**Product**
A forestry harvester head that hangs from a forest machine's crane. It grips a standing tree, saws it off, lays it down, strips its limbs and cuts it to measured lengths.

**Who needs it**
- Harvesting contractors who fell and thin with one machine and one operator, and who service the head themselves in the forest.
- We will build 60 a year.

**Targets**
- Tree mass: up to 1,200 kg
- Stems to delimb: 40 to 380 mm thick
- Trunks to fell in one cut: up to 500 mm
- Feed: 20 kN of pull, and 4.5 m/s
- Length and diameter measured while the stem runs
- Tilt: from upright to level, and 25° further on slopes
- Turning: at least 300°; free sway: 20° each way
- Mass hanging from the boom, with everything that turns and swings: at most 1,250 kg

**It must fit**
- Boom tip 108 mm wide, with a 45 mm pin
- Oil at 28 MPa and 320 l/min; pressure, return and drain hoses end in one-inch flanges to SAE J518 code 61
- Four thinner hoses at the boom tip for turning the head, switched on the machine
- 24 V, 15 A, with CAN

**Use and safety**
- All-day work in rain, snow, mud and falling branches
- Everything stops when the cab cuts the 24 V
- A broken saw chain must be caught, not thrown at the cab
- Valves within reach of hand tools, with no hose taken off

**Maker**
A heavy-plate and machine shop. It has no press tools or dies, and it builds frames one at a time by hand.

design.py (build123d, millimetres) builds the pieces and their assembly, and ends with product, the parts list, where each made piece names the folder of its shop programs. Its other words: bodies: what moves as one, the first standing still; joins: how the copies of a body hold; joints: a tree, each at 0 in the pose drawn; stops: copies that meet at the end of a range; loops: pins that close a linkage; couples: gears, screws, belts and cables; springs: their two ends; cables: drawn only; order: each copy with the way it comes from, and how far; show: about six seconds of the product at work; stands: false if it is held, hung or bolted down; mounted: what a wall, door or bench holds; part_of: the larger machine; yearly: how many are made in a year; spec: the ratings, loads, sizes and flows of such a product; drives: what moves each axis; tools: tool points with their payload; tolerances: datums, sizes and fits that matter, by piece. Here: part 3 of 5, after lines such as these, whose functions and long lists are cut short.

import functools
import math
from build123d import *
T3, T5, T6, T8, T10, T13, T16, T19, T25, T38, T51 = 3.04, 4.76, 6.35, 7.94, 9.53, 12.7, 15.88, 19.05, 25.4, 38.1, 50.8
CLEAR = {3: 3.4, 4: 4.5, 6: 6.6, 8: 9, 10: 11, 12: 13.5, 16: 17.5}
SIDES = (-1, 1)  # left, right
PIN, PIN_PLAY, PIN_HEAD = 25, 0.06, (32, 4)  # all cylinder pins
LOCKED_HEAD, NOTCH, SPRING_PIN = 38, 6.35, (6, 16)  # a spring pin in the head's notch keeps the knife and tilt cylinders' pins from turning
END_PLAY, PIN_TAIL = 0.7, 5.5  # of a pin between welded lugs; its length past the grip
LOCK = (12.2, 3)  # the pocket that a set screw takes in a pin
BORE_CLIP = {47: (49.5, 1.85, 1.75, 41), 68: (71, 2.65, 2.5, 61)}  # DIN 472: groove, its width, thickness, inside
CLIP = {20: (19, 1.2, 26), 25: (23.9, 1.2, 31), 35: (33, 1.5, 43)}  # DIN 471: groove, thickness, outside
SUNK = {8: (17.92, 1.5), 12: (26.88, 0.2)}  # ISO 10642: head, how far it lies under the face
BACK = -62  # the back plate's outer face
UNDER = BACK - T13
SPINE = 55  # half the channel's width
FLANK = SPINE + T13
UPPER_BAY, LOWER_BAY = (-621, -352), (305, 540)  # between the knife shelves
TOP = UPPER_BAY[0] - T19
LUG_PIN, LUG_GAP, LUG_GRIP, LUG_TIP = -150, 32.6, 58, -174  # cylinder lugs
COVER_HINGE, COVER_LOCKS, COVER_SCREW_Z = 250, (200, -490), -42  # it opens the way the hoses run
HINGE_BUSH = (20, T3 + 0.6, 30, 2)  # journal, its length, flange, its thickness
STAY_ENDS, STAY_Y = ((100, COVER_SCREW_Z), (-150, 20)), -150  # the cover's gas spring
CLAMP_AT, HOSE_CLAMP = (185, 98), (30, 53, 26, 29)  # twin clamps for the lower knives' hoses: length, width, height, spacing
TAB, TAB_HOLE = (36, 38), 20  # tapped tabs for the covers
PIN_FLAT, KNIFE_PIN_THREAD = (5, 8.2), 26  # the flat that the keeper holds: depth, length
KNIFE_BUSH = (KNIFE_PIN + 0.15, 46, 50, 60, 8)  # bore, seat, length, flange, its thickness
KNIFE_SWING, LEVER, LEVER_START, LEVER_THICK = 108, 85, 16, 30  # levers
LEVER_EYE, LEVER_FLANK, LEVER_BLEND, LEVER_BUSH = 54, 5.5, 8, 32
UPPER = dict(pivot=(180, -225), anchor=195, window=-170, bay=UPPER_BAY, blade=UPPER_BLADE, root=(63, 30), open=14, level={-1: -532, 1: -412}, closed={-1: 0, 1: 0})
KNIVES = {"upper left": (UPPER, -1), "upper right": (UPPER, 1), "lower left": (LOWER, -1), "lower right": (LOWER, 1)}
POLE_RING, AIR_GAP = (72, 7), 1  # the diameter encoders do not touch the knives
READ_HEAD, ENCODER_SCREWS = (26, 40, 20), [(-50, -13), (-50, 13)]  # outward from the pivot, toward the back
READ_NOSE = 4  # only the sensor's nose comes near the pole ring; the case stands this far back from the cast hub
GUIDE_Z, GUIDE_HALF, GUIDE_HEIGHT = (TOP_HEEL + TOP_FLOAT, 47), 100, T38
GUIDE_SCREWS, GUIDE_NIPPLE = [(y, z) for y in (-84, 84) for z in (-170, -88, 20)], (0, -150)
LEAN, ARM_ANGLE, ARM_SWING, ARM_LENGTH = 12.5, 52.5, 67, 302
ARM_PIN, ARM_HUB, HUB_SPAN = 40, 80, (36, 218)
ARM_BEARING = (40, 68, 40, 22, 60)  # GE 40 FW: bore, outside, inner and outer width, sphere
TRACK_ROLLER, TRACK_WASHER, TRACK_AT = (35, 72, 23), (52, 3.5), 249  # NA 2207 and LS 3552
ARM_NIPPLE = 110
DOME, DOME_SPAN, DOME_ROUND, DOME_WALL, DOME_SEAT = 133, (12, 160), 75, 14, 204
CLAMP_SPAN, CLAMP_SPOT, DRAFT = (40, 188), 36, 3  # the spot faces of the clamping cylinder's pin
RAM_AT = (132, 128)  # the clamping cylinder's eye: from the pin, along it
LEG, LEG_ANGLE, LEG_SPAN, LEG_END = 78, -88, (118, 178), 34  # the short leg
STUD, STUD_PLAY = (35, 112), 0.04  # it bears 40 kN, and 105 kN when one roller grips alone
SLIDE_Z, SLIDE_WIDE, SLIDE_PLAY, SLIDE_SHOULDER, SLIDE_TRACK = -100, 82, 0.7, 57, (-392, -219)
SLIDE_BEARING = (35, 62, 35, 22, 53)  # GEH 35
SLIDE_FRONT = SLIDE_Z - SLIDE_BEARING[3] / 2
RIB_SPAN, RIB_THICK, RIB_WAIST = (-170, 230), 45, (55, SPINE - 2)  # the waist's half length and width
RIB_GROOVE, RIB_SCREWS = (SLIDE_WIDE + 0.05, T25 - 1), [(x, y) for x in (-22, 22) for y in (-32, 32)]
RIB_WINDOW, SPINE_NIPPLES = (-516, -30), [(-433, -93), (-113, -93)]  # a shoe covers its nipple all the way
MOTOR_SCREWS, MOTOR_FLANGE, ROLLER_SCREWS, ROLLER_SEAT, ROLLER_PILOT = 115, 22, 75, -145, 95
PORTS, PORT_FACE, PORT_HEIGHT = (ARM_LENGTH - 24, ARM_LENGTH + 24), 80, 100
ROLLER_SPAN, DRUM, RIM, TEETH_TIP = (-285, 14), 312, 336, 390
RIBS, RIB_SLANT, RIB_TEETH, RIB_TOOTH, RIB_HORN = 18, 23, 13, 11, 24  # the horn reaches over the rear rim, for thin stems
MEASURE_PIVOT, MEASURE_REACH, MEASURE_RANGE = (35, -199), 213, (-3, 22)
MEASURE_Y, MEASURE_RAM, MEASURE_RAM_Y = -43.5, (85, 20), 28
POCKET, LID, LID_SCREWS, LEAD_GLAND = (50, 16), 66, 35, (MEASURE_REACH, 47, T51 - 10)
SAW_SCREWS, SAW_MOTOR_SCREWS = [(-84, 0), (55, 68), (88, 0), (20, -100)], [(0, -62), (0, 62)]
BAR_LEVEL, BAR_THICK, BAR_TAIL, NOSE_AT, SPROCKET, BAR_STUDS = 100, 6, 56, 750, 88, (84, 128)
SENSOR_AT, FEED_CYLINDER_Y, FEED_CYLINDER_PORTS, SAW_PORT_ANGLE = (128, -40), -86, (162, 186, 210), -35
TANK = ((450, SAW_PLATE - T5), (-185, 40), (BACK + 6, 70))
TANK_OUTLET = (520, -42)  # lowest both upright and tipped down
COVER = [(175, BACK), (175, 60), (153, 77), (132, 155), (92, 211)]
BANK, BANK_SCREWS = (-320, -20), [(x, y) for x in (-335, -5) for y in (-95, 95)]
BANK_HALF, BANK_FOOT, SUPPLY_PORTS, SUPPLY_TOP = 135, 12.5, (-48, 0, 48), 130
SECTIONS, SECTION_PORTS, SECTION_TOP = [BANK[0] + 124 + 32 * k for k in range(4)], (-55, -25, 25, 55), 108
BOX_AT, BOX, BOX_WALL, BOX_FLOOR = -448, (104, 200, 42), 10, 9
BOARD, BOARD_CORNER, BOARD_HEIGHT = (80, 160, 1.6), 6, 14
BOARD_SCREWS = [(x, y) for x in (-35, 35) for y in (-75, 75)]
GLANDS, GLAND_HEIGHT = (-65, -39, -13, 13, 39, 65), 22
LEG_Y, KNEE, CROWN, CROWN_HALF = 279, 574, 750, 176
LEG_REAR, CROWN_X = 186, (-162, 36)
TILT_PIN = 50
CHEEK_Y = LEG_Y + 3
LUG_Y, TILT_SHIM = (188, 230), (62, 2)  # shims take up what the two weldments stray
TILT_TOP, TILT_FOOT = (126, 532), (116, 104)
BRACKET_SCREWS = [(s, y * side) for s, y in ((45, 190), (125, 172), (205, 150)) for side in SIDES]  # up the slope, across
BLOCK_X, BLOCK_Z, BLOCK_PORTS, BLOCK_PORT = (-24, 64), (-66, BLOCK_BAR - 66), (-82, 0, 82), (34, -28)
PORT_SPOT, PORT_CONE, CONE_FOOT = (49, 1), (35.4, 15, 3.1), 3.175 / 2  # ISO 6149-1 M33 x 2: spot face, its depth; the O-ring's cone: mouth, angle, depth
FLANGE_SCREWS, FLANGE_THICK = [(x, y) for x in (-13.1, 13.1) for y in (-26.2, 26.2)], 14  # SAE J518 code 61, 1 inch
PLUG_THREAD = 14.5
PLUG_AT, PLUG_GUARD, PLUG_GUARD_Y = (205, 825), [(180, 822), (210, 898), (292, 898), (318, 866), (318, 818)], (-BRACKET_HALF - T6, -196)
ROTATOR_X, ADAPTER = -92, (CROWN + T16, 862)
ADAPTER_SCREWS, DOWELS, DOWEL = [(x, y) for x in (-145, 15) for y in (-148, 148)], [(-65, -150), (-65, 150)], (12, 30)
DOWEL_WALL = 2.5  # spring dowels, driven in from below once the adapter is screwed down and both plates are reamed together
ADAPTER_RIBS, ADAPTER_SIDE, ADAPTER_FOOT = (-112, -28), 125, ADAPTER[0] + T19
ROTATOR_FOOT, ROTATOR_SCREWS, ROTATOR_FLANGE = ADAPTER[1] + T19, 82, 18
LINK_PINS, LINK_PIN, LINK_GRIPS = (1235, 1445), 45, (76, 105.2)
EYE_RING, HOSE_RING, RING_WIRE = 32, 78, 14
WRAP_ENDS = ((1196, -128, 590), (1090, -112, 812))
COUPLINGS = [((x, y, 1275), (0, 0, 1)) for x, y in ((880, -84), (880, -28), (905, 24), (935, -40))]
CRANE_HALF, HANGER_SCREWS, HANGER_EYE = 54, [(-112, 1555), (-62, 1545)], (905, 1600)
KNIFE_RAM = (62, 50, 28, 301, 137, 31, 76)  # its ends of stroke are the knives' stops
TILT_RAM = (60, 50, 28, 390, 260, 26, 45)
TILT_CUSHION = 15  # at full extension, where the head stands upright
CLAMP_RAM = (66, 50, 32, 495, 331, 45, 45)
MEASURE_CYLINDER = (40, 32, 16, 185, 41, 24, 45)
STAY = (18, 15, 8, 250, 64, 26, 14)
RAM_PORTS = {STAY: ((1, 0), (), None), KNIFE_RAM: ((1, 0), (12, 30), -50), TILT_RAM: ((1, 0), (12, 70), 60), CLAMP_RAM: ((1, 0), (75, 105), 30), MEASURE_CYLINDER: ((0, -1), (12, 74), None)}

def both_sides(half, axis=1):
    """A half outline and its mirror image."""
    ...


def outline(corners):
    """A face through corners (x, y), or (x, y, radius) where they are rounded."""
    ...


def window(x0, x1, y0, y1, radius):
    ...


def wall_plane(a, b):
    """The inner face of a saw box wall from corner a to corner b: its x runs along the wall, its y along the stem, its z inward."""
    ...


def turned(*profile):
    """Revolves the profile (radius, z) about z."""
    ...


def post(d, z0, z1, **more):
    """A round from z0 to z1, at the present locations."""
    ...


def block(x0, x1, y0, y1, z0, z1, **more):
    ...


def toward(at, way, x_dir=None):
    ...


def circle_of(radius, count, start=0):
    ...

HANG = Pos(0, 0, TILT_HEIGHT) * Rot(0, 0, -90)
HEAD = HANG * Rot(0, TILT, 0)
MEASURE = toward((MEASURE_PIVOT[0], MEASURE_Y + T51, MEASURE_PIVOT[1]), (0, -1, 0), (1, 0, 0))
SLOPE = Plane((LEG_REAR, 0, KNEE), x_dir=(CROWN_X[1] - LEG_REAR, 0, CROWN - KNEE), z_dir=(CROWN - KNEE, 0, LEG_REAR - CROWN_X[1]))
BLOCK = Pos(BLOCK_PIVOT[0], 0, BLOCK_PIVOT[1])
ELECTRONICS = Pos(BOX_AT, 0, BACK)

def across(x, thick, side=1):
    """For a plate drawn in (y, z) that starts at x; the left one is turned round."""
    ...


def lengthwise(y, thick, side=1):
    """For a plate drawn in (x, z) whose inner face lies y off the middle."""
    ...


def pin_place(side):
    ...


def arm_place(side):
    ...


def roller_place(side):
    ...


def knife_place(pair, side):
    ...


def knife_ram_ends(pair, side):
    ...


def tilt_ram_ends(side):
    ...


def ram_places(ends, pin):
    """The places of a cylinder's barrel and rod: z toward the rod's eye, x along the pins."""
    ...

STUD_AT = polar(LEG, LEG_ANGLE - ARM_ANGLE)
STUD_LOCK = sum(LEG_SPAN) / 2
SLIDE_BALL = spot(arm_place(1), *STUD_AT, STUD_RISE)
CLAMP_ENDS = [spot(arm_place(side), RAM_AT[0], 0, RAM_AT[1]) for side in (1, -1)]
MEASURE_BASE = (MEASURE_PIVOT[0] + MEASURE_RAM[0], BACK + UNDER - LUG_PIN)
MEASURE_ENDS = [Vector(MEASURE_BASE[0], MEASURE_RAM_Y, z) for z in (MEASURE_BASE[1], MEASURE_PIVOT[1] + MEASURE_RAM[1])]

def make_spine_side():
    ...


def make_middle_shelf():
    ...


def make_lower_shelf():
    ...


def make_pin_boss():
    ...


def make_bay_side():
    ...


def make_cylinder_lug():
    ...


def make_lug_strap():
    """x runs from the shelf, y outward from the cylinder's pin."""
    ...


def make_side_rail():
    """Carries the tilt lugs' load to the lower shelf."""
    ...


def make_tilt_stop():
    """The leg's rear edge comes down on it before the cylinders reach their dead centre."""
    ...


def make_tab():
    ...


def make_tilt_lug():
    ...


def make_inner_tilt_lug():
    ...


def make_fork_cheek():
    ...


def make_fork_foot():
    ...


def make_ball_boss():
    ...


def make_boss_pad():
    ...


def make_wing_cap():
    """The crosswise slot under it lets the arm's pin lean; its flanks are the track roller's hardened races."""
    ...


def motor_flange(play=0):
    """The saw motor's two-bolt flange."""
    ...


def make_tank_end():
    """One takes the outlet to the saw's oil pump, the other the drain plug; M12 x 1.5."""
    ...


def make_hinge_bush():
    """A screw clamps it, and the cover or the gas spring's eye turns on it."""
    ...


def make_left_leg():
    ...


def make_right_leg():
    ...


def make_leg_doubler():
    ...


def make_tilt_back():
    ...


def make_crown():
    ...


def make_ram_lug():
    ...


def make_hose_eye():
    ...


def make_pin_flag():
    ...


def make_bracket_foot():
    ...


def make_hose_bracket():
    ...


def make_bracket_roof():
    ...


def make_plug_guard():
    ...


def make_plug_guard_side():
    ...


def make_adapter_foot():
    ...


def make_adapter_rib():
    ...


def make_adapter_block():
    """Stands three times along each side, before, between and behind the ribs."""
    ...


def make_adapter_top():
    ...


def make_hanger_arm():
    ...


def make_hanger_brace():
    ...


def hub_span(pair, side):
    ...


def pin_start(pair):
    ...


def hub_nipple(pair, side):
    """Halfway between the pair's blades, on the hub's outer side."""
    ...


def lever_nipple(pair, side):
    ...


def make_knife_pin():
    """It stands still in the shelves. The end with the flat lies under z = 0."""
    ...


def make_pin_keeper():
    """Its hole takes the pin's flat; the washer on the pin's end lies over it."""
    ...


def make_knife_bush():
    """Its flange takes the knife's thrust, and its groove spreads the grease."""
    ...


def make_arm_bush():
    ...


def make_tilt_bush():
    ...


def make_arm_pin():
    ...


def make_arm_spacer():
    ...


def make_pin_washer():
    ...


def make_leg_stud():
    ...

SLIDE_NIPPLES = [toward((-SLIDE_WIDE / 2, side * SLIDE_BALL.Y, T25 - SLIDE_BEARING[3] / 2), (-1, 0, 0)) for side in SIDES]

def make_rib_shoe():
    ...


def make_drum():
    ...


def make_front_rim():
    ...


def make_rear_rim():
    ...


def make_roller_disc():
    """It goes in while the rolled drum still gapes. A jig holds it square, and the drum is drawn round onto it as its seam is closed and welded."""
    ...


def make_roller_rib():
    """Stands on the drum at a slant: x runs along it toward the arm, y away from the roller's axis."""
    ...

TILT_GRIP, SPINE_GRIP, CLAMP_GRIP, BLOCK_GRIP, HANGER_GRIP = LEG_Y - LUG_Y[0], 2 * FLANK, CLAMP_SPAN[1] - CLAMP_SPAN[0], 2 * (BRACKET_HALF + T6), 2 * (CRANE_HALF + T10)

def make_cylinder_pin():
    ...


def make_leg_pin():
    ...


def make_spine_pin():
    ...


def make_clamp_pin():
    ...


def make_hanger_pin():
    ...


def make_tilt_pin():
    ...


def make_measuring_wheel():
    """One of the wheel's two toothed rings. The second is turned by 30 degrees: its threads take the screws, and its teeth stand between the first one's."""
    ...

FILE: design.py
def make_board():
    with BuildPart() as board:
        with BuildSketch():
            RectangleRounded(*BOARD[:2], BOARD_CORNER)
            with Locations(*BOARD_SCREWS):
                Circle(3.2 / 2, mode=Mode.SUBTRACT)
        extrude(amount=BOARD[2])
    return board.part


# ---- bought parts ----
def hexagon(flats, z0, z1, **more):
    extrude(Pos(0, 0, z0) * outline(circle_of(flats / math.sqrt(3), 6)), z1 - z0, **more)


def cap_screw(d, length):
    """ISO 4762."""
    head, key = {3: (5.5, 2.5), 4: (7, 3), 6: (10, 5), 8: (13, 6), 10: (16, 8), 12: (18, 10), 16: (24, 14)}[d]
    body = turned((0, -length), (d / 2 - 0.4, -length), (d / 2, 0.4 - length), (d / 2, 0), (head / 2, 0), (head / 2, 0.9 * d), (head / 2 - 0.1 * d, d), (0, d))
    with BuildPart() as screw:
        add(body)
        hexagon(key, 0.45 * d, d, mode=Mode.SUBTRACT)
    return screw.part


def hex_bolt(d, length):
    """ISO 4017."""
    flats, height = {10: (16, 6.4), 12: (18, 7.5), 16: (24, 10)}[d]
    with BuildPart() as bolt:
        post(d, -length, 0)
        hexagon(flats, 0, height)
    return bolt.part


def sunk_screw(d, length):
    """ISO 10642."""
    head, key = SUNK[d][0], {8: 5, 12: 8}[d]
    with BuildPart() as screw:
        add(turned((0, -length), (0.4 * d, -length), (d / 2, 0.1 * d - length), (d / 2, (d - head) / 2), (head / 2, 0), (0, 0)))
        hexagon(key, -0.44 * d, 0, mode=Mode.SUBTRACT)
    return screw.part


def make_dowel():
    """ISO 8752: slit, so that its own spring holds it in the upright hole."""
    d, length = DOWEL
    with BuildPart() as dowel:
        add(turned((0, 0), (0.4 * d, 0), (d / 2, 0.1 * d), (d / 2, length - 0.1 * d), (0.4 * d, length), (0, length)))
        add(slit_ring(d + 2, d - 2 * DOWEL_WALL, 0, length, 1), mode=Mode.INTERSECT)
    return dowel.part


def lock_nut(d):
    """ISO 7040."""
    flats, height, total = {10: (16, 8.4, 11.4), 12: (18, 10.8, 14.4), 16: (24, 14.8, 19.6)}[d]
    with BuildPart() as nut:
        hexagon(flats, 0, height)
        post(0.9 * flats, height, total)
        Hole(d / 2)
    return nut.part


def make_plug_nut():
    with BuildPart() as nut:
        hexagon(24, 0, 8)
        Hole(16 / 2)
    return nut.part


def set_screw(length):
    """ISO 4026 M12."""
    with BuildPart() as screw:
        post(12, -length, 0)
        hexagon(6, -7.8, 0, mode=Mode.SUBTRACT)
    return screw.part


def circlip(d):
    groove, thick, outside = CLIP[d]
    return slit_ring(outside, groove, 0, thick, 3)


def slit_ring(outside, bore, z0, z1, slit):
    """The slit lies toward +x."""
    with BuildPart() as part:
        post(outside, z0, z1)
        Hole(bore / 2)
        block(0, outside, -slit / 2, slit / 2, z0, z1, mode=Mode.SUBTRACT)
    return part.part


def bore_clip(d):
    groove, _, thick, inside = BORE_CLIP[d]
    return slit_ring(groove, inside, 0, thick, d / 4)


def make_grease_nipple():
    with BuildPart() as nipple:
        add(turned((0, -7), (4, -7), (4, 3), (2.2, 5), (2.2, 8), (3.2, 9), (3.2, 11), (1.5, 13), (0, 13)))
        hexagon(9, 0, 3.5)
    return nipple.part


def ring(outside, bore, z0, z1):
    with BuildPart() as part:
        post(outside, z0, z1)
        Hole(bore / 2)
    return part.part


def bearing_shell(bore, outside, inner, outer, sphere):
    """The outer ring of a spherical plain bearing."""
    with BuildPart() as shell:
        post(outside, -outer / 2, outer / 2)
        Sphere(sphere / 2 + 0.04, mode=Mode.SUBTRACT)
    return shell.part


def bearing_ball(bore, outside, inner, outer, sphere):
    with BuildPart() as ball:
        Sphere(sphere / 2)
        post(sphere + 2, -inner / 2, inner / 2, mode=Mode.INTERSECT)
        Hole(bore / 2)
    return ball.part


def make_track_roller():
    bore, outside, width = TRACK_ROLLER
    return turned((bore / 2, 0), (outside / 2 - 2, 0), (outside / 2, 5), (outside / 2, width - 5), (outside / 2 - 2, width), (bore / 2, width))


EYE_BALL = (PIN, 56, 36, 20, 46)


def ram_eye(width, radius, reach, hole=PIN, off=0, stem=20, nipple=None):
    """An eye about x with a stem toward +z; a grease nipple stands at an angle from the stem."""
    grease_nipple = make_grease_nipple()
    with BuildPart() as eye:
        with BuildSketch(Plane.YZ.offset(off - width / 2)):
            Circle(radius)
        extrude(amount=width)
        block(-min(width, stem) / 2, min(width, stem) / 2, -0.7 * radius, 0.7 * radius, 0, reach)
        if nipple:
            with Locations(Rot(nipple, 0, 0) * Pos(0, 0, radius)):
                add(grease_nipple)
                post(3, -radius, 0, mode=Mode.SUBTRACT)
        if hole:
            with Locations(Plane.YZ):
                Hole(hole / 2)
        else:
            Sphere(EYE_BALL[4] / 2 + 0.04, mode=Mode.SUBTRACT)
    return eye.part


def ram_ports(ram):
    """The two hose nipples of a cylinder, in its barrel's coordinates."""
    way, heights, _ = RAM_PORTS[ram]
    return [toward((*(v * (ram[0] / 2 + 6) for v in way), ram[5] + z), (*way, 0)) for z in heights]


def transfer_pipe(r, port, end, angle, *between):
    """From a port at +x, through a saddle round the barrel, and along it to a boss over one of its ends, past any bosses `between`."""
    with BuildPart() as pipe:
        revolve(Plane.XZ * window(r - 2, r + 5.5, port - 6, port + 6, 0), Axis.Z, abs(angle))
        with Locations(Rot(0, 0, abs(angle))):
            for z in (port, *between, end):
                block(r - 3, r + 9, -6, 6, z - 7, z + 7)
            with Locations((r + 4.5, 0)):
                post(8, *sorted((port, end)))
        if angle < 0:
            mirror(about=Plane.XZ, mode=Mode.REPLACE)
    return pipe.part


def barrel(ram, eye, cushion=0):
    """Over the length of a cushion the piston covers the rod side's main port, and the oil leaves through a throttle at the gland."""
    outside, bore, rod, shortest, stroke, neck, rod_neck = ram
    end, room, (_, ports, angle) = shortest - rod_neck, neck + 8 + 22 + stroke, RAM_PORTS[ram]
    tube = turned((0, neck), (outside / 2 - 3, neck), (outside / 2, neck + 3), (outside / 2, end - 2), (outside / 2 - 2, end), (rod / 2 + 0.05, end), (rod / 2 + 0.05, room), (bore / 2, room), (bore / 2, neck + 8), (0, neck + 8))
    bosses = (neck + 12,), (room + 3, room - cushion) if cushion else (room + 3,)
    pipes = [transfer_pipe(outside / 2, neck + port, z, angle, *between) for port, (z, *between) in zip(ports, bosses) if neck + port != z]
    with BuildPart() as part:
        add([tube, eye, *pipes])
        for place in ram_ports(ram):
            with Locations(place):
                post(16, -8, 0)
    return part.part


def piston_rod(ram, eye):
    outside, bore, rod, shortest, stroke, neck, rod_neck = ram
    start = neck + 8 - shortest
    shaft = turned((0, start), (bore / 2 - 0.05, start), (bore / 2 - 0.05, start + 22), (rod / 2, start + 22), (rod / 2, 2 - rod_neck), (0, 2 - rod_neck))
    with BuildPart() as part:
        add([shaft, Rot(180, 0, 0) * eye])
    return part.part


def make_knife_barrel():
    return barrel(KNIFE_RAM, ram_eye(LUG_GAP - 1.2, 23, KNIFE_RAM[5] + 2, nipple=180))


def make_knife_rod():
    with BuildPart() as fork:
        with BuildSketch(Plane.YZ.offset(-LUG_GRIP / 2)):
            Circle(22)
            add(outline(both_sides([(19, 0), (14, KNIFE_RAM[6] - 1)], 0)))
            Circle(PIN / 2, mode=Mode.SUBTRACT)
            with Locations((0, LOCKED_HEAD / 2)):
                Circle(SPRING_PIN[0] / 2, mode=Mode.SUBTRACT)
        extrude(amount=LUG_GRIP)
        block(-LEVER_THICK / 2 - 1.5, LEVER_THICK / 2 + 1.5, -30, 30, -30, 62, mode=Mode.SUBTRACT)
    return piston_rod(KNIFE_RAM, fork.part)


def make_tilt_barrel():
    return barrel(TILT_RAM, ram_eye(25, 23, TILT_RAM[5] + 2, nipple=180), TILT_CUSHION)


def make_tilt_rod():
    return piston_rod(TILT_RAM, ram_eye(25, 23, TILT_RAM[6], nipple=180))


def make_clamp_barrel():
    return barrel(CLAMP_RAM, ram_eye(EYE_BALL[3], EYE_BALL[1] / 2, CLAMP_RAM[5] + 2, 0, nipple=-60))


def make_clamp_rod():
    return piston_rod(CLAMP_RAM, ram_eye(EYE_BALL[3], EYE_BALL[1] / 2, CLAMP_RAM[6], 0, nipple=60))


def make_measuring_barrel():
    return barrel(MEASURE_CYLINDER, ram_eye(2 * SPINE - 1, 19, MEASURE_CYLINDER[5] + 2, off=-MEASURE_RAM_Y))


def make_measuring_rod():
    return piston_rod(MEASURE_CYLINDER, ram_eye(20, 18, MEASURE_CYLINDER[6], 20))


STAY_BOSS = COVER[0][0] - 0.3 + STAY_Y  # from the gas spring's axis to the cover


def make_stay_tube():
    return barrel(STAY, ram_eye(T3 + 0.2, 15, STAY[5] + 2, HINGE_BUSH[0] + 0.2, stem=8))


def make_stay_rod():
    return piston_rod(STAY, ram_eye(32, 9, STAY[6], 10, 16 - STAY_BOSS, stem=8))


MOTOR_PORTS = [toward((x - ARM_LENGTH, PORT_FACE, PORT_HEIGHT), (0, 1, 0), (0, 0, 1)) for x in PORTS]


def make_feed_motor():
    rim, r = DOME_SPAN[0], DOME_SEAT / 2
    case = turned((45.05, ROLLER_SEAT + 25), (78, ROLLER_SEAT + 25), (88, rim - MOTOR_FLANGE - 20), (100, rim - MOTOR_FLANGE), (131, rim - MOTOR_FLANGE), (131, rim), (r - 0.1, rim), (r - 0.1, rim + 14), (r - 4, rim + 14),
                  (r - 4, 66), (88, 76), (88, 118), (76, 126), (0, 126), (0, 40), (45.05, 40))
    with BuildPart() as motor:
        add(case)
        with Locations(*circle_of(MOTOR_SCREWS, 8, 22.5)):
            Hole(CLEAR[12] / 2)
        block(-60, 60, PORT_FACE, 100, 77, 130, mode=Mode.SUBTRACT)
        with Locations(*MOTOR_PORTS):
            Hole(27 / 2, 20)
    return motor.part


def make_feed_shaft():
    shaft = turned((0, ROLLER_SEAT - 20), (ROLLER_PILOT / 2 - 2, ROLLER_SEAT - 20), (ROLLER_PILOT / 2 - 0.05, ROLLER_SEAT - 18), (ROLLER_PILOT / 2 - 0.05, ROLLER_SEAT), (96, ROLLER_SEAT), (96, ROLLER_SEAT + 24.5),
                   (45, ROLLER_SEAT + 24.5), (45, 39.5), (0, 39.5))
    with BuildPart() as part:
        add(shaft)
        with Locations(*circle_of(ROLLER_SCREWS, 8)):
            Hole(16 / 2)
    return part.part


BANJO, ELBOW, ELBOW_TAIL = (42, 56), 40, 88


def make_motor_elbow():
    """A banjo, which does not turn as its hollow bolt is screwed in along -z; its hose leaves along +x."""
    with BuildPart() as elbow:
        post(BANJO[0], 0, BANJO[1])
        with Locations(toward((0, 0, ELBOW), (1, 0, 0))):
            post(26, 0, 50)
            post(38, 42, ELBOW_TAIL)
        Hole(27.2 / 2)
    return elbow.part


def make_banjo_bolt():
    with BuildPart() as bolt:
        post(27, -16, BANJO[1])
        hexagon(32, BANJO[1], BANJO[1] + 12)
    return bolt.part


CRANE_ELBOW = toward((100, 0, 32), (1, 0, 0.75))
PLUG_TAIL = toward((85, 0, 34), (0.65, 1, 0))


def make_crane_elbow():
    """Its O-ring lies in the flange."""
    with BuildPart() as elbow:
        block(-29, 29, -35, 35, 0, FLANGE_THICK)
        with Locations(*FLANGE_SCREWS):
            Hole(CLEAR[10] / 2)
        post(35, FLANGE_THICK, 32)
        with Locations(toward((0, 0, 32), (1, 0, 0))):
            Sphere(18)
            post(34, 0, 30)
            post(41, 26, 48)
            post(46, 50, 72)
            post(28, 0, 100)
        with Locations(CRANE_ELBOW):
            Sphere(14.5)
            post(28, 0, 50)
            post(44, 40, 100)
    return elbow.part


def make_harness_plug():
    """An angled bulkhead socket with its plug, whose lead runs in a hose."""
    with BuildPart() as plug:
        post(16, -PLUG_THREAD, 0)
        hexagon(32, 0, 10)
        post(30, 10, 34)
        with Locations(toward((0, 0, 34), (1, 0, 0))):
            Sphere(17)
            post(33, 0, 30)
            post(40, 30, 55)
            post(26, 55, 85)
        with Locations(PLUG_TAIL):
            Sphere(13.5)
            post(26, 0, 45)
            post(36, 40, 100)
    return plug.part


STUD_NOSE, SWIVEL_BEND = 18, 16


def make_rotator_stud():
    with BuildPart() as stud:
        post(16, -10, STUD_NOSE)
        hexagon(22, 0, 8)
    return stud.part


def make_rotator_elbow():
    """Its swivel nut draws it onto the stud's cone; the elbow itself does not turn."""
    with BuildPart() as elbow:
        hexagon(19, -8, 6)
        post(16, -8, 0, mode=Mode.SUBTRACT)
        post(13, 6, SWIVEL_BEND)
        with Locations(toward((0, 0, SWIVEL_BEND), (1, 0, 0))):
            Sphere(7)
            post(12, 0, 45)
            post(21, 42, 85)
    return elbow.part


def make_hose_nipple():
    """Its stud end is to ISO 6149-2: the O-ring lies in the neck, and is drawn as the port's cone squeezes it."""
    mouth, angle, depth = PORT_CONE
    cone = lambda z: (mouth / 2 - z * math.tan(math.radians(angle)), -z)
    stud = turned((0, -16), (33 / 2, -16), (33 / 2, -5), (15, -4), (15, -depth), (*cone(depth), 1.2), (*cone(0), 0.6), (15, 0), (15, 1), (0, 1))
    with BuildPart() as nipple:
        add(stud)
        hexagon(41, 0, 14)
        post(32, 14, 26)
        post(42, 26, 80)
    return nipple.part


def make_drain_plug():
    with BuildPart() as plug:
        post(12, -12, 0)
        hexagon(17, 0, 7)
    return plug.part


def make_oil_nipple():
    plug = make_drain_plug()
    with BuildPart() as nipple:
        add(plug)
        post(13, 7, 30)
        Hole(2.5)
    return nipple.part


def make_hose_clamp():
    long, wide, high, spacing = HOSE_CLAMP
    with BuildPart() as clamp:
        block(-long / 2, long / 2, -wide / 2, wide / 2, 0, high)
        Hole(CLEAR[8] / 2)
        with Locations(*[toward((0, side * spacing / 2, high / 2), (1, 0, 0)) for side in SIDES]):
            Hole(12 / 2)
    return clamp.part


def make_filler_cap():
    with BuildPart() as cap:
        post(27, -14, 0)
        post(46, 0, 6)
        hexagon(32, 6, 20)
    return cap.part


def make_diameter_encoder():
    """The read head, in a steel case; its x points to the pole ring, and its origin is the knife's pivot."""
    (long, wide, high), face = READ_HEAD, -POLE_RING[0] / 2 - AIR_GAP
    with BuildPart() as encoder:
        extrude(window(face - long, face, -wide / 2, wide / 2, 3), high)
        block(face - READ_NOSE, face, -wide, wide, POLE_RING[1], high, mode=Mode.SUBTRACT)
        with Locations(*[toward((x, y, 0), (0, 0, -1)) for x, y in ENCODER_SCREWS]):
            Hole(6 / 2, 14)
    return encoder.part


def make_encoder_rotor():
    """The pole ring, on the flange of a knife's upper bush."""
    return ring(POLE_RING[0], KNIFE_BUSH[3] + 0.06, -POLE_RING[1], 0)


def make_length_encoder():
    with BuildPart() as encoder:
        post(38, 2 - POCKET[1], 0)
        with Locations(*circle_of(12, 2)):
            Hole(4 / 2, 10)
    return encoder.part


def make_saw_housing():
    with BuildPart() as housing:
        post(200, 0, 52)
        block(-45, 150, -120, -52, 0, 52)
        with Locations(toward((150, FEED_CYLINDER_Y, 26), (1, 0, 0), (0, 1, 0))):
            post(46, 0, 210)
            with Locations(*[(x, y) for x in (-24, 24) for y in (-20, 20)]):
                post(8, 0, 210)
        block(360, 400, -118, -54, 0, 52)
        post(120.1, 20, 52, mode=Mode.SUBTRACT)
        Hole(40)
        with Locations(*SAW_SCREWS, *SAW_MOTOR_SCREWS):
            Hole(12 / 2, 18)
    return housing.part


def make_bar_holder():
    with BuildPart() as holder:
        post(120, 20.5, 53)
        post(184, 52.5, 74)
        with BuildSketch(Plane.XY.offset(52.5)):
            add(window(58, 150, -46, 46, 14))  # short enough to clear a stem of 600
        extrude(amount=BAR_LEVEL - 52.5 - 3)
        block(66, 146, -34, 34, BAR_LEVEL - 4, BAR_LEVEL)
        with Locations(*[(x, 0) for x in BAR_STUDS]):
            post(12, BAR_LEVEL, BAR_LEVEL + 33)
        Hole(20)
    return holder.part


SAW_PORTS = [Rot(0, 0, SAW_PORT_ANGLE) * toward((96, y, -92), (1, 0, 0)) for y in (-22, 22)]
SAW_DRAIN = Rot(0, 0, SAW_PORT_ANGLE) * toward((72, -12, -48), (1, 0, 0))


def make_saw_motor():
    with BuildPart() as motor:
        extrude(motor_flange(), -16)
        post(79.9, 0, 14)
        with BuildSketch(Plane.XY.offset(-16)):
            Circle(46)
        with BuildSketch(Plane.XY.offset(-112)):
            with Locations(Location(polar(30, SAW_PORT_ANGLE), SAW_PORT_ANGLE)):
                RectangleRounded(56, 70, 14)
        loft()
        with Locations(Rot(0, 0, SAW_PORT_ANGLE)):
            block(46, 82, -40, 40, -114, -70)
        with Locations(*SAW_PORTS):
            post(28, -15, 0)
        with Locations(SAW_DRAIN):
            post(16, -35, 0)
        with Locations(*SAW_MOTOR_SCREWS):
            Hole(CLEAR[12] / 2)
        post(30.1, -40, 14, mode=Mode.SUBTRACT)
    return motor.part


SPROCKET_SPAN, SHAFT_END = (BAR_LEVEL - 6, BAR_LEVEL + 12), BAR_LEVEL + 15


def make_saw_shaft():
    with BuildPart() as shaft:
        post(30, -39.5, SPROCKET_SPAN[0])
        post(24.94, SPROCKET_SPAN[0], SHAFT_END)
        block(10, 13, -13, 13, SPROCKET_SPAN[0], SHAFT_END, mode=Mode.SUBTRACT)
        with Locations((0, 0, SHAFT_END)):
            Hole(8 / 2, 22)
    return shaft.part


def make_sprocket():
    """A rim sprocket with a flat in its bore."""
    with BuildPart() as sprocket:
        post(SPROCKET, *SPROCKET_SPAN)
        with BuildSketch(Plane.XY.offset(SPROCKET_SPAN[0])):
            Circle(12.5)
            with Locations((15.03, 0)):
                Rectangle(10, 30, mode=Mode.SUBTRACT)
            with PolarLocations(32, 14):
                Circle(5)
        extrude(amount=20, mode=Mode.SUBTRACT)
    return sprocket.part

def make_saw_bar():
    with BuildPart() as bar:
        with BuildSketch():
            SlotCenterPoint((NOSE_AT / 2, 0), (0, 0), SPROCKET - 0.2)
            add(window(-60, BAR_TAIL, -60, 60, 1), mode=Mode.SUBTRACT)
            with Locations((sum(BAR_STUDS) / 2, 0)):
                SlotCenterToCenter(BAR_STUDS[1] - BAR_STUDS[0] + 20, 12.4, mode=Mode.SUBTRACT)
        extrude(amount=BAR_THICK)
        for side in SIDES:
            block(0, NOSE_AT, *sorted((side * (SPROCKET / 2 - 8), side * SPROCKET)), 1.9, 4.1, mode=Mode.SUBTRACT)
        with Locations((NOSE_AT, 0)):
            post(SPROCKET + 2, 1.9, 4.1, mode=Mode.SUBTRACT)
            post(30, 0, BAR_THICK)
    return bar.part


def make_saw_chain():
    """On the bar's leading edge the cutters face the sprocket, which pulls that run."""
    with BuildPart() as chain:
        with BuildSketch():
            SlotCenterPoint((NOSE_AT / 2, 0), (0, 0), SPROCKET + 14)
            for side in SIDES:
                for k in range(18):
                    x, y = 25 + 41 * k, side * (SPROCKET / 2 + 6)
                    add(outline([(x - side * 6, y), (x + side * 9, y), (x + side * 7, y + side * 5), (x - side * 9, y + side * 7)]))
            SlotCenterPoint((NOSE_AT / 2, 0), (0, 0), SPROCKET, mode=Mode.SUBTRACT)
        extrude(amount=BAR_THICK + 2)
        for side in SIDES:
            block(BAR_TAIL, NOSE_AT - SPROCKET / 2, *sorted((side * (SPROCKET / 2 - 7), side * (SPROCKET / 2 + 1))), 3, 5)  # the drive links
    return chain.part


SENSOR_TIP = 50.5  # 2 under the bar holder, set by its thread and nut


def make_home_sensor():
    with BuildPart() as sensor:
        post(12, -T16 - 20, SENSOR_TIP)
        hexagon(17, -T16 - 5, -T16)
    return sensor.part


def make_valve_bank():
    """Feed and upper knives at the top end, saw, lower knives and measuring at the other, roller clamp and tilt between them."""
    with BuildPart() as bank:
        block(BANK[0] - 30, BANK[1] + 30, -110, 110, 0, BANK_FOOT)
        block(BANK[0], BANK[0] + 106, -BANK_HALF, BANK_HALF, BANK_FOOT, 122)
        block(BANK[1] - 62, BANK[1], -BANK_HALF, BANK_HALF, BANK_FOOT, 110)
        for x in SECTIONS:
            block(x - 15, x + 15, -70, 70, BANK_FOOT, 100)
            with Locations(toward((x, 0, 50), (0, 1, 0))):
                post(28, -112, 112)
            with Locations(*[(x, y) for y in SECTION_PORTS]):
                post(18, 100, SECTION_TOP)
        with Locations(toward((0, 0, 45), (1, 0, 0))):
            post(50, BANK[0] + 10, BANK[1] - 30)
        with Locations(*[(BANK[0] + 25, y) for y in SUPPLY_PORTS]):
            post(44, 122, SUPPLY_TOP)
        with Locations(*BANK_SCREWS):
            Hole(CLEAR[12] / 2)
    return bank.part


def cable_gland(d):
    flats, dome, height, lead = {12: (15, 8.35, 22, 6), 16: (19, 10.6, 25, 8)}[d]
    with BuildPart() as gland:
        add(turned((lead / 2, -8), (d / 2, -8), (d / 2, 5.5), (dome, 7), (dome, height - 6), (d / 2, height), (lead / 2, height)))
        hexagon(flats, 0, 3.5)
    return gland.part


def make_board_spacer():
    with BuildPart() as spacer:
        post(3, -4, 0)
        hexagon(5.5, 0, BOARD_HEIGHT - BOX_FLOOR)
        with Locations((0, 0, BOARD_HEIGHT - BOX_FLOOR)):
            Hole(3 / 2, 4.6)
    return spacer.part


ROTATOR_PORTS = [toward((98, y, 1116), (1, 0, 0), (0, 0, 1)) for y in (-45, -15, 15, 45)]


def make_rotator_case():
    lower, cage, upper = 952, 1003, 1074
    with BuildPart() as case:
        post(211, lower, cage)
        post(176, cage, upper)
        with Locations(*circle_of(95, 10, 18)):
            post(15, cage, upper)
            post(18, lower - 8, lower)
        with Locations(Rot(0, 0, -80) * toward((211 / 2, 0, 970), (1, 0, 0))):
            Hole(9, 8)  # the drain's plug
        post(211, upper, 1097)
        post(180, 1097, 1135)
        for x in (-76, 36):
            with BuildSketch(Plane.YZ.offset(x)):
                add(outline(both_sides([(74, 1097), (62, LINK_PINS[0] + 60, 56)], 0)))
                with Locations((0, LINK_PINS[0])):
                    Circle(LINK_PIN / 2, mode=Mode.SUBTRACT)
            extrude(amount=40)
        block(70, 98, -62, 62, 1097, 1135)
        with Locations(*ROTATOR_PORTS):
            Hole(16 / 2, 14)
        post(130.1, lower, 1060, mode=Mode.SUBTRACT)
    return case.part


def make_rotator_shaft():
    top = ROTATOR_FOOT + ROTATOR_FLANGE
    shaft = turned((0, ROTATOR_FOOT - 8), (39.8, ROTATOR_FOOT - 8), (39.8, ROTATOR_FOOT), (100, ROTATOR_FOOT), (100, top), (64, top), (64, 946), (75, 946), (75, 951.5), (65, 951.5), (65, 1059.5), (0, 1059.5))
    with BuildPart() as part:
        add(shaft)
        with Locations(*circle_of(ROTATOR_SCREWS, 6)):
            Hole(CLEAR[16] / 2, top + 1)
        with Locations(*[toward((*polar(60, a), top + 24), (*polar(1, a), 0)) for a in (30, 90, 150, 210, 270, 330)]):
            post(28, 0, 22)
            post(16, 10, 22, mode=Mode.SUBTRACT)
    return part.part


def make_swing_link():
    low, high = LINK_PINS
    with BuildPart() as link:
        with BuildSketch(Plane.YZ.offset(-54)):
            add(outline(both_sides([(80, low - 69, 3), (60, low, 80), (62, low + 70, 30), (100, low + 110, 20), (100, high + 56, 6), (CRANE_HALF + 0.2, high + 56), (CRANE_HALF + 0.2, high - 70)], 0)))
        extrude(amount=108)
        with BuildSketch(Plane.XZ.offset(-110)):
            add(outline(both_sides([(35.8, low - 70), (35.8, low + 72), (54, low + 100), (54, high + 56, 53)], 0)))
        extrude(amount=220, mode=Mode.INTERSECT)
        for x in (-12, 12):
            with Locations(toward((x, 0, low), (1, 0, 0))):
                post(136, -5, 5)  # the brake's discs
        with Locations(toward((0, 0, high), (0, 1, 0))):
            for side in SIDES:
                post(80, *sorted((side * 99, side * 105)))
            Hole(LINK_PIN / 2)
        with Locations(toward((0, 0, low), (1, 0, 0))):
            Hole(LINK_PIN / 2)
    return link.part


def link_pin(half):
    r = LINK_PIN / 2 - 0.04
    body = turned((0, -half - 7), (30, -half - 7), (30, -half), (r, -half), (r, half), (13.5, half), (13.5, half + 10), (0, half + 10))
    with BuildPart() as pin:
        add(body)
        hexagon(14, -half - 7, 3 - half, mode=Mode.SUBTRACT)
        with Locations((-20, 0)):
            post(8, -half - 7, -half - 2, mode=Mode.SUBTRACT)
    return pin.part


def make_link_nut():
    with BuildPart() as nut:
        post(60, 0, 3)
        hexagon(41, 3, 10)
        Hole(27 / 2)
    return nut.part


BOOM_SLOPE = (Vector(84, 0, 1560), Vector(130, 0, 1640))  # the underside, where the rotator's hoses leave the boom


def make_crane_tip():
    """The end of the carrier's boom."""
    with BuildPart() as tip:
        with BuildSketch(Plane.XZ.offset(-CRANE_HALF)):
            add(outline([(-64, LINK_PINS[1] - 46, 8), (0, LINK_PINS[1] - 64, 60), (76, LINK_PINS[1] - 43, 8), *((p.X, p.Z, r) for p, r in zip(BOOM_SLOPE, (60, 20))), (10, 1690, 20), (-64, 1590, 40)]))
            with Locations((0, LINK_PINS[1])):
                Circle(LINK_PIN / 2, mode=Mode.SUBTRACT)
            with Locations(*[(x - ROTATOR_X, z) for x, z in HANGER_SCREWS]):
                Circle(16 / 2, mode=Mode.SUBTRACT)
        extrude(amount=2 * CRANE_HALF)
    return tip.part


def make_hose_coupling():
    with BuildPart() as coupling:
        post(44, 0, 60)
        post(42, 60, 70)
        hexagon(46, 70, 92)
        post(42, 92, 100)
        hexagon(46, 100, 122)
        Hole(19)
    return coupling.part


def welded_ring(radius):
    with BuildPart() as part:
        Torus(radius, RING_WIRE / 2)
    return part.part


# ---- where the repeated pieces stand, in head coordinates unless they hang on the tilt frame ----
def tab_on_wall(corners, k, s, x):
    """A tab behind a wall's screw; it stands on the floor or on the saw plate."""
    return wall_plane(*corners[k:k + 2]).location * Pos(s, x, 0) * Rot(0, 0, 180) * Pos(0, -TAB_HOLE, 0)


def wall_screw(corners, k, s, x):
    return wall_plane(*corners[k:k + 2]).location * Pos(s, x, -T8) * Rot(180, 0, 0)


FLIP = Rot(180, 0, 0)
ROTATOR = HANG * Pos(ROTATOR_X, 0, 0)
LINK_PLACES = [ROTATOR * toward((0, 0, z), axis) for z, axis in zip(LINK_PINS, ((-1, 0, 0), (0, 1, 0)))]
KNIFE_RAMS = [ram_places(knife_ram_ends(pair, side), (-side if pair is UPPER else -1, 0, 0)) for pair, side in KNIVES.values()]
TILT_RAMS = [ram_places(tilt_ram_ends(side), (0, -side, 0)) for side in SIDES]
CLAMP_RAM_AT = ram_places(CLAMP_ENDS, (0, 0, 1))
MEASURE_RAM_AT = ram_places(MEASURE_ENDS, (0, 1, 0))
KNIFE_PINS = [toward((pin_start(pair), side * pair["pivot"][0], pair["pivot"][1]), (1, 0, 0), (0, 0, 1)) for pair, side in KNIVES.values()]
PIN_ENDS = [*(pin_place(side) * Pos(0, 0, -ARM_BEARING[2] / 2 - T8) for side in SIDES), *(place * Pos(0, 0, -PIN_FLAT[1] - T8) for place in KNIFE_PINS)]
STUDS = [arm_place(side) * Pos(STUD_AT[0], side * STUD_AT[1], LEG_SPAN[0]) * Rot(0, 0, 90 - 90 * side) for side in SIDES]
STUD_SCREWS = [place * toward((0, LOCK[1] - (STUD[0] - STUD_PLAY) / 2 - 16, STUD_LOCK - LEG_SPAN[0]), (0, -1, 0)) for place in STUDS]
KNIFE_BUSHES = [knife_place(*at) * Pos(0, 0, z) * turn for at in KNIVES.values() for z, turn in zip(hub_span(*at), (Pos(), FLIP))]
ENCODERS = [toward((UPPER_BAY[0], side * UPPER["pivot"][0], UPPER["pivot"][1]), (1, 0, 0), (0, side, 0)) for side in SIDES]
CYLINDER_LUGS = [Pos(0, -side * pair["anchor"], UNDER) * across(pair["level"][side] + x, T13) for pair, side in KNIVES.values() for x in (-LUG_GAP / 2 - T13, LUG_GAP / 2)]
CYLINDER_LUGS += [Pos(MEASURE_ENDS[0].X, 0, BACK) * lengthwise(SPINE, T13, side) * Rot(0, 0, 180) for side in SIDES]
STRAPS = [toward((x, -side * pair["anchor"], LUG_TIP - T13 * (side * along < 0)), (0, 0, -side * along), (along, 0, 0))
          for (pair, side), x, along in zip(KNIVES.values(), (*UPPER_BAY, *LOWER_BAY[::-1]), (1, -1, -1, 1))]
PIN_WAYS = (-1, 1, 1, -1)  # each knife cylinder's pins go in from the middle of its bay
KNIFE_EYES = [knife_ram_ends(*at) for at in KNIVES.values()]
CYLINDER_PINS = [toward(end - Vector(way * LUG_GRIP / 2, 0, 0), (way, 0, 0), notch) for (base, eye), way in zip(KNIFE_EYES, PIN_WAYS) for end, notch in ((base, (0, 0, 1)), (eye, base - eye))]
CYLINDER_PINS += [toward((TILT_FOOT[0], side * (LUG_Y[0] + LUG_GRIP), TILT_FOOT[1]), (0, -side, 0), (0, 0, -1)) for side in SIDES]
SPINE_PINS = [toward((x, -FLANK, z), (0, 1, 0)) for x, z in (MEASURE_PIVOT, MEASURE_BASE)]
CLAMP_PINS = [arm_place(side) * Pos(RAM_AT[0], 0, CLAMP_SPAN[0]) for side in SIDES]
LEG_PINS = [toward((TILT_TOP[0], side * LEG_Y, TILT_TOP[1]), (0, -side, 0), (0, 0, -1)) for side in SIDES]
BLOCK_PIN = BLOCK * toward((0, BLOCK_GRIP / 2, 0), (0, -1, 0))
HANGER_PIN = toward((HANGER_EYE[0], -HANGER_GRIP / 2, HANGER_EYE[1]), (0, 1, 0))
TILT_PINS = [toward((0, side * (CHEEK_Y + T25), 0), (0, side, 0), (1, 0, 0)) for side in SIDES]
SPRING_PINS = [base * place * Pos(LOCKED_HEAD / 2, 0, -PIN_HEAD[1]) for base, places in ((HEAD, CYLINDER_PINS), (HANG, LEG_PINS)) for place in places]
CLIPS = [base * place * Pos(0, 0, grip + END_PLAY + 0.05) for base, places, grip in ((HEAD, CYLINDER_PINS, LUG_GRIP), (HEAD, SPINE_PINS, SPINE_GRIP), (HEAD, CLAMP_PINS, CLAMP_GRIP), (HANG, LEG_PINS, TILT_GRIP),
                                                                          (HANG, [BLOCK_PIN], BLOCK_GRIP), (HANG, [HANGER_PIN], HANGER_GRIP)) for place in places]
COVER_TABS = [Pos(x, 0, COVER_SCREW_Z - TAB_HOLE) * lengthwise(COVER[0][0] - T13 - 0.3 * (x == COVER_HINGE), T13, side) for x in (COVER_HINGE, *COVER_LOCKS) for side in SIDES]
COVER_SCREWS = [toward((x, side * (COVER[0][0] + T3), COVER_SCREW_Z), (0, side, 0)) for x in COVER_LOCKS for side in SIDES]
STAY_AT = ram_places([Vector(x, STAY_Y, z) for x, z in STAY_ENDS], (0, 1, 0))
STAY_TAB = Pos(STAY_ENDS[0][0], 0, COVER_SCREW_Z - TAB_HOLE) * lengthwise(-STAY_Y - HINGE_BUSH[1] / 2 - T13, T13, -1)
HINGES = [*(toward((COVER_HINGE, side * (COVER[0][0] - 0.3), COVER_SCREW_Z), (0, side, 0)) for side in SIDES),
          *(place * toward((x, 0, 0), (-1, 0, 0)) for place, x in zip(STAY_AT, (HINGE_BUSH[1] / 2, -STAY_BOSS)))]
HOSE_CLAMPS = [Pos(CLAMP_AT[0], side * CLAMP_AT[1], BACK) for side in SIDES]
TANK_PORTS = [toward((TANK_OUTLET[0], y + side * T13, TANK_OUTLET[1]), (0, side, 0)) for y, side in zip(TANK[1], SIDES)]
WHEEL_AT = MEASURE * Pos(MEASURE_REACH, 0, 0)
RAM_STUD_AT = MEASURE * Pos(*MEASURE_RAM, 0) * FLIP
SLIDE_AT = Pos(SLIDE_BALL.X, 0, SLIDE_Z)
SLIDE_BACK = Pos(SLIDE_BALL.X, 0, SLIDE_FRONT + T25) * FLIP
RIB_BACK = SLIDE_BACK * Pos(0, 0, RIB_GROOVE[1] - RIB_THICK)
NIPPLES = [*(knife_place(*at) * hub_nipple(*at) for at in KNIVES.values()),  # 1 to 4: knife bushes
           *(place * Pos(0, 0, 12) for place in TILT_PINS),  # 5, 6: tilt bushes
           *(arm_place(side) * toward((0, side * ARM_HUB / 2, ARM_NIPPLE), (0, side, 0)) for side in SIDES),  # 7, 8: arm bushes
           *(knife_place(*at) * lever_nipple(*at) for at in KNIVES.values()),  # 9 to 12: lever bushes
           *(SLIDE_BACK * place for place in SLIDE_NIPPLES[::-1]),  # 13, 14: the slide's bearings and studs
           *(toward((x, side * FLANK, z), (0, side, 0)) for x, z in SPINE_NIPPLES for side in SIDES),  # 15 to 18: the rib's shoes
           across(TOP - GUIDE_HEIGHT, 0) * Pos(GUIDE_NIPPLE) * FLIP]  # 19: the top knife's slide
FEED_MOTORS = [roller_place(side) * Rot(0, 0, 90 - 90 * side) for side in SIDES]
MOTOR_ELBOWS = [motor * port for motor, side in zip(FEED_MOTORS, SIDES) for port in MOTOR_PORTS[::side]]
CRANE_ELBOWS = [BLOCK * toward((BLOCK_X[1], y, BLOCK_PORT[1]), (1, 0, 0), (0, 0, -1)) for y in BLOCK_PORTS]
HOSE_NIPPLES = [BLOCK * Pos(BLOCK_PORT[0], y, BLOCK_Z[0] + PORT_SPOT[1]) * FLIP for y in BLOCK_PORTS]
BOX_GLANDS = [ELECTRONICS * toward((BOX[0] / 2, y, GLAND_HEIGHT), (1, 0, 0)) for y in GLANDS]
BRACKET_AT = Pos(0.2, 0, 0) * SLOPE.location * Pos(0, 0, T10)
PLUG = toward((PLUG_AT[0], PLUG_GUARD_Y[0], PLUG_AT[1]), (0, -1, 0), (0, 0, -1))
WRAP = toward(WRAP_ENDS[0], Vector(WRAP_ENDS[1]) - Vector(WRAP_ENDS[0]))
EYE_RING_AT = Vector(HANGER_EYE[0], 0, HANGER_EYE[1] + (PIN + RING_WIRE) / 2 - EYE_RING)
RING_AT = EYE_RING_AT - Vector(0, 0, EYE_RING + HOSE_RING - RING_WIRE - 0.05)
RIB_PLACES = [Pos(0, 0, sum(ROLLER_SPAN) / 2) * Rot(0, 0, 360 * k / RIBS) * Rot(0, -90 - RIB_SLANT, 0) * Pos(0, 0, -T8 / 2) for k in range(RIBS)]

if __name__ == "__main__":
    spine_side, middle_shelf, lower_shelf, bay_side, cylinder_lug, tab = make_spine_side(), make_middle_shelf(), make_lower_shelf(), make_bay_side(), make_cylinder_lug(), make_tab()
    tilt_lug, inner_tilt_lug, fork_cheek, fork_foot, ball_boss, wing_cap = make_tilt_lug(), make_inner_tilt_lug(), make_fork_cheek(), make_fork_foot(), make_ball_boss(), make_wing_cap()
    tank_end, leg_doubler, ram_lug, hose_eye, pin_flag, hanger_arm = make_tank_end(), make_leg_doubler(), make_ram_lug(), make_hose_eye(), make_pin_flag(), make_hanger_arm()
    adapter_rib, adapter_block, knife_pin, knife_bush, arm_bush, tilt_bush = make_adapter_rib(), make_adapter_block(), make_knife_pin(), make_knife_bush(), make_arm_bush(), make_tilt_bush()
    arm_pin, arm_spacer, pin_washer, drum, front_rim, rear_rim = make_arm_pin(), make_arm_spacer(), make_pin_washer(), make_drum(), make_front_rim(), make_rear_rim()
    roller_disc, roller_rib, cylinder_pin, leg_pin, spine_pin, clamp_pin, tilt_pin = make_roller_disc(), make_roller_rib(), make_cylinder_pin(), make_leg_pin(), make_spine_pin(), make_clamp_pin(), make_tilt_pin()
    knife_barrel, knife_rod, tilt_barrel, tilt_rod, feed_motor, feed_shaft = make_knife_barrel(), make_knife_rod(), make_tilt_barrel(), make_tilt_rod(), make_feed_motor(), make_feed_shaft()
    motor_elbow, crane_elbow, hose_nipple, grease_nipple, gland, board_spacer = make_motor_elbow(), make_crane_elbow(), make_hose_nipple(), make_grease_nipple(), cable_gland(16), make_board_spacer()
    diameter_encoder, encoder_rotor, rotator_elbow, link_nut = make_diameter_encoder(), make_encoder_rotor(), make_rotator_elbow(), make_link_nut()
    lug_strap, side_rail, tilt_stop, leg_stud, hinge_bush = make_lug_strap(), make_side_rail(), make_tilt_stop(), make_leg_stud(), make_hinge_bush()
    pin_boss, pin_keeper, boss_pad, rib_shoe, measuring_wheel = make_pin_boss(), make_pin_keeper(), make_boss_pad(), make_rib_shoe(), make_measuring_wheel()
    hose_coupling, hose_clamp, banjo_bolt, rotator_stud, dowel = make_hose_coupling(), make_hose_clamp(), make_banjo_bolt(), make_rotator_stud(), make_dowel()
    spring_pin, lever_bush = slit_ring(SPRING_PIN[0], 3.6, 0, SPRING_PIN[1], 1), slit_ring(LEVER_BUSH, PIN + 0.1, -LEVER_THICK / 2, LEVER_THICK / 2, 3)
    tilt_shim, track_washer = ring(TILT_SHIM[0], TILT_PIN + 0.1, 0, TILT_SHIM[1]), ring(TRACK_WASHER[0], TRACK_ROLLER[0] + 0.1, 0, TRACK_WASHER[1])
    sunk8x20, sunk12x35, sunk12x40 = sunk_screw(8, 20), sunk_screw(12, 35), sunk_screw(12, 40)
    set12x16, nut_10, nut_12, nut_16 = set_screw(16), lock_nut(10), lock_nut(12), lock_nut(16)
    arm_shell, arm_ball, slide_shell, slide_ball, eye_ball = bearing_shell(*ARM_BEARING), bearing_ball(*ARM_BEARING), bearing_shell(*SLIDE_BEARING), bearing_ball(*SLIDE_BEARING), bearing_ball(*EYE_BALL)
    track_roller = make_track_roller()
    clip_20, clip_25, clip_35, clip_68 = circlip(20), circlip(25), circlip(35), bore_clip(68)
    m3x5, m4x12, m6x14, m6x30, m6x35, m8x20, m8x35, m8x40 = (cap_screw(*size) for size in ((3, 5), (4, 12), (6, 14), (6, 30), (6, 35), (8, 20), (8, 35), (8, 40)))
    m10x30, m12x25, m12x30, m12x40, m12x55, m16x35 = (cap_screw(*size) for size in ((10, 30), (12, 25), (12, 30), (12, 40), (12, 55), (16, 35)))
    hex10x16, hex10x20, hex10x30, hex12x20, hex12x25, hex16x30, hex16x35, hex16x60 = (hex_bolt(*size) for size in ((10, 16), (10, 20), (10, 30), (12, 20), (12, 25), (16, 30), (16, 35), (16, 60)))

    assembly = Compound(children=[
        ROTATOR * make_crane_tip(),  # Crane tip-1
        *[HANG * lengthwise(CRANE_HALF, T10, side) * hanger_arm for side in SIDES],  # Hanger arm
        HANG * make_hanger_brace(),  # Hanger brace-1
        HANG * HANGER_PIN * make_hanger_pin(),  # Hanger pin-1
        HANG * toward(EYE_RING_AT, (0, 1, 0)) * welded_ring(EYE_RING),  # Eye ring-1
        HANG * toward(RING_AT, (1, 0, 0)) * welded_ring(HOSE_RING),  # Hose ring-1
        *[HANG * toward(*place) * hose_coupling for place in COUPLINGS],  # Hose coupling
        *[HANG * toward((x, side * HANGER_GRIP / 2, z), (0, side, 0)) * hex16x35 for side in SIDES for x, z in HANGER_SCREWS],  # Hanger screw
        ROTATOR * make_swing_link(),  # Swing link-1
        LINK_PLACES[1] * link_pin(LINK_GRIPS[1]),  # Upper link pin-1
        LINK_PLACES[0] * link_pin(LINK_GRIPS[0]),  # Lower link pin-1
        *[place * Pos(0, 0, half) * link_nut for place, half in zip(LINK_PLACES, LINK_GRIPS)],  # Link nut
        ROTATOR * make_rotator_case(),  # Rotator case-1
        ROTATOR * make_rotator_shaft(),  # Rotator shaft-1
        *[ROTATOR * place * rotator_stud for place in ROTATOR_PORTS],  # Rotator stud
        *[ROTATOR * place * Pos(0, 0, STUD_NOSE) * rotator_elbow for place in ROTATOR_PORTS],  # Rotator elbow
        *[ROTATOR * Pos(x, y, ADAPTER[1]) * FLIP * hex16x60 for x, y in circle_of(ROTATOR_SCREWS, 6)],  # Rotator screw
        *[ROTATOR * Pos(x, y, ROTATOR_FOOT + ROTATOR_FLANGE) * nut_16 for x, y in circle_of(ROTATOR_SCREWS, 6)],  # Rotator nut
        HANG * Pos(0, 0, ADAPTER[0]) * make_adapter_foot(),  # Adapter foot-1
        *[HANG * across(x, T19, side) * adapter_rib for x in ADAPTER_RIBS for side in SIDES],  # Adapter rib
        *[HANG * Pos(x, 0, ADAPTER_FOOT) * lengthwise(ADAPTER_SIDE - T13, T25, side) * adapter_block for side in SIDES for x in (2 * ADAPTER_RIBS[0] - ADAPTER_RIBS[1] + T19, ADAPTER_RIBS[0] + T19, ADAPTER_RIBS[1] + T19)],  # Adapter block
        ROTATOR * Pos(0, 0, ADAPTER[1]) * make_adapter_top(),  # Adapter top-1
        *[HANG * Pos(x, y, CROWN) * FLIP * m16x35 for x, y in ADAPTER_SCREWS],  # Adapter screw
        *[HANG * Pos(x, y, ADAPTER[0] - DOWEL[1] / 2) * dowel for x, y in DOWELS],  # Dowel

        HANG * make_left_leg(),  # Left leg-1
        HANG * make_right_leg(),  # Right leg-1
        *[HANG * lengthwise(LEG_Y - 2 * T13, T13, side) * leg_doubler for side in SIDES],  # Leg doubler
        HANG * make_tilt_back(),  # Tilt back-1
        HANG * Pos(0, 0, CROWN) * make_crown(),  # Crown-1
        *[HANG * lengthwise(y, T16, side) * ram_lug for y in LUG_Y for side in SIDES],  # Ram lug
        *[HANG * toward((LEG_REAR + 0.2 + T10, side * (LEG_Y - 14) + T8 / 2, z), (0, -1, 0), (0, 0, -1)) * hose_eye for side in SIDES for z in (236, 542)],  # Hose eye
        *[HANG * toward((0, side * (LEG_Y - 2 * T13), 0), (0, side, 0)) * tilt_bush for side in SIDES],  # Tilt bush
        *[HANG * place * leg_pin for place in LEG_PINS],  # Leg pin
        HANG * BRACKET_AT * make_bracket_foot(),  # Bracket foot-1
        HANG * make_hose_bracket(),  # Hose bracket-1
        HANG * make_bracket_roof(),  # Bracket roof-1
        HANG * make_plug_guard(),  # Plug guard-1
        HANG * lengthwise(-PLUG_GUARD_Y[1], T3, -1) * make_plug_guard_side(),  # Plug guard side-1
        *[HANG * BRACKET_AT * Pos(s, y, T6) * hex10x30 for s, y in BRACKET_SCREWS],  # Bracket screw
        *[HANG * BRACKET_AT * Pos(s, y, -T10) * FLIP * nut_10 for s, y in BRACKET_SCREWS],  # Bracket nut
        HANG * PLUG * make_harness_plug(),  # Harness plug-1
        HANG * PLUG * Pos(0, 0, -T6) * FLIP * make_plug_nut(),  # Plug nut-1
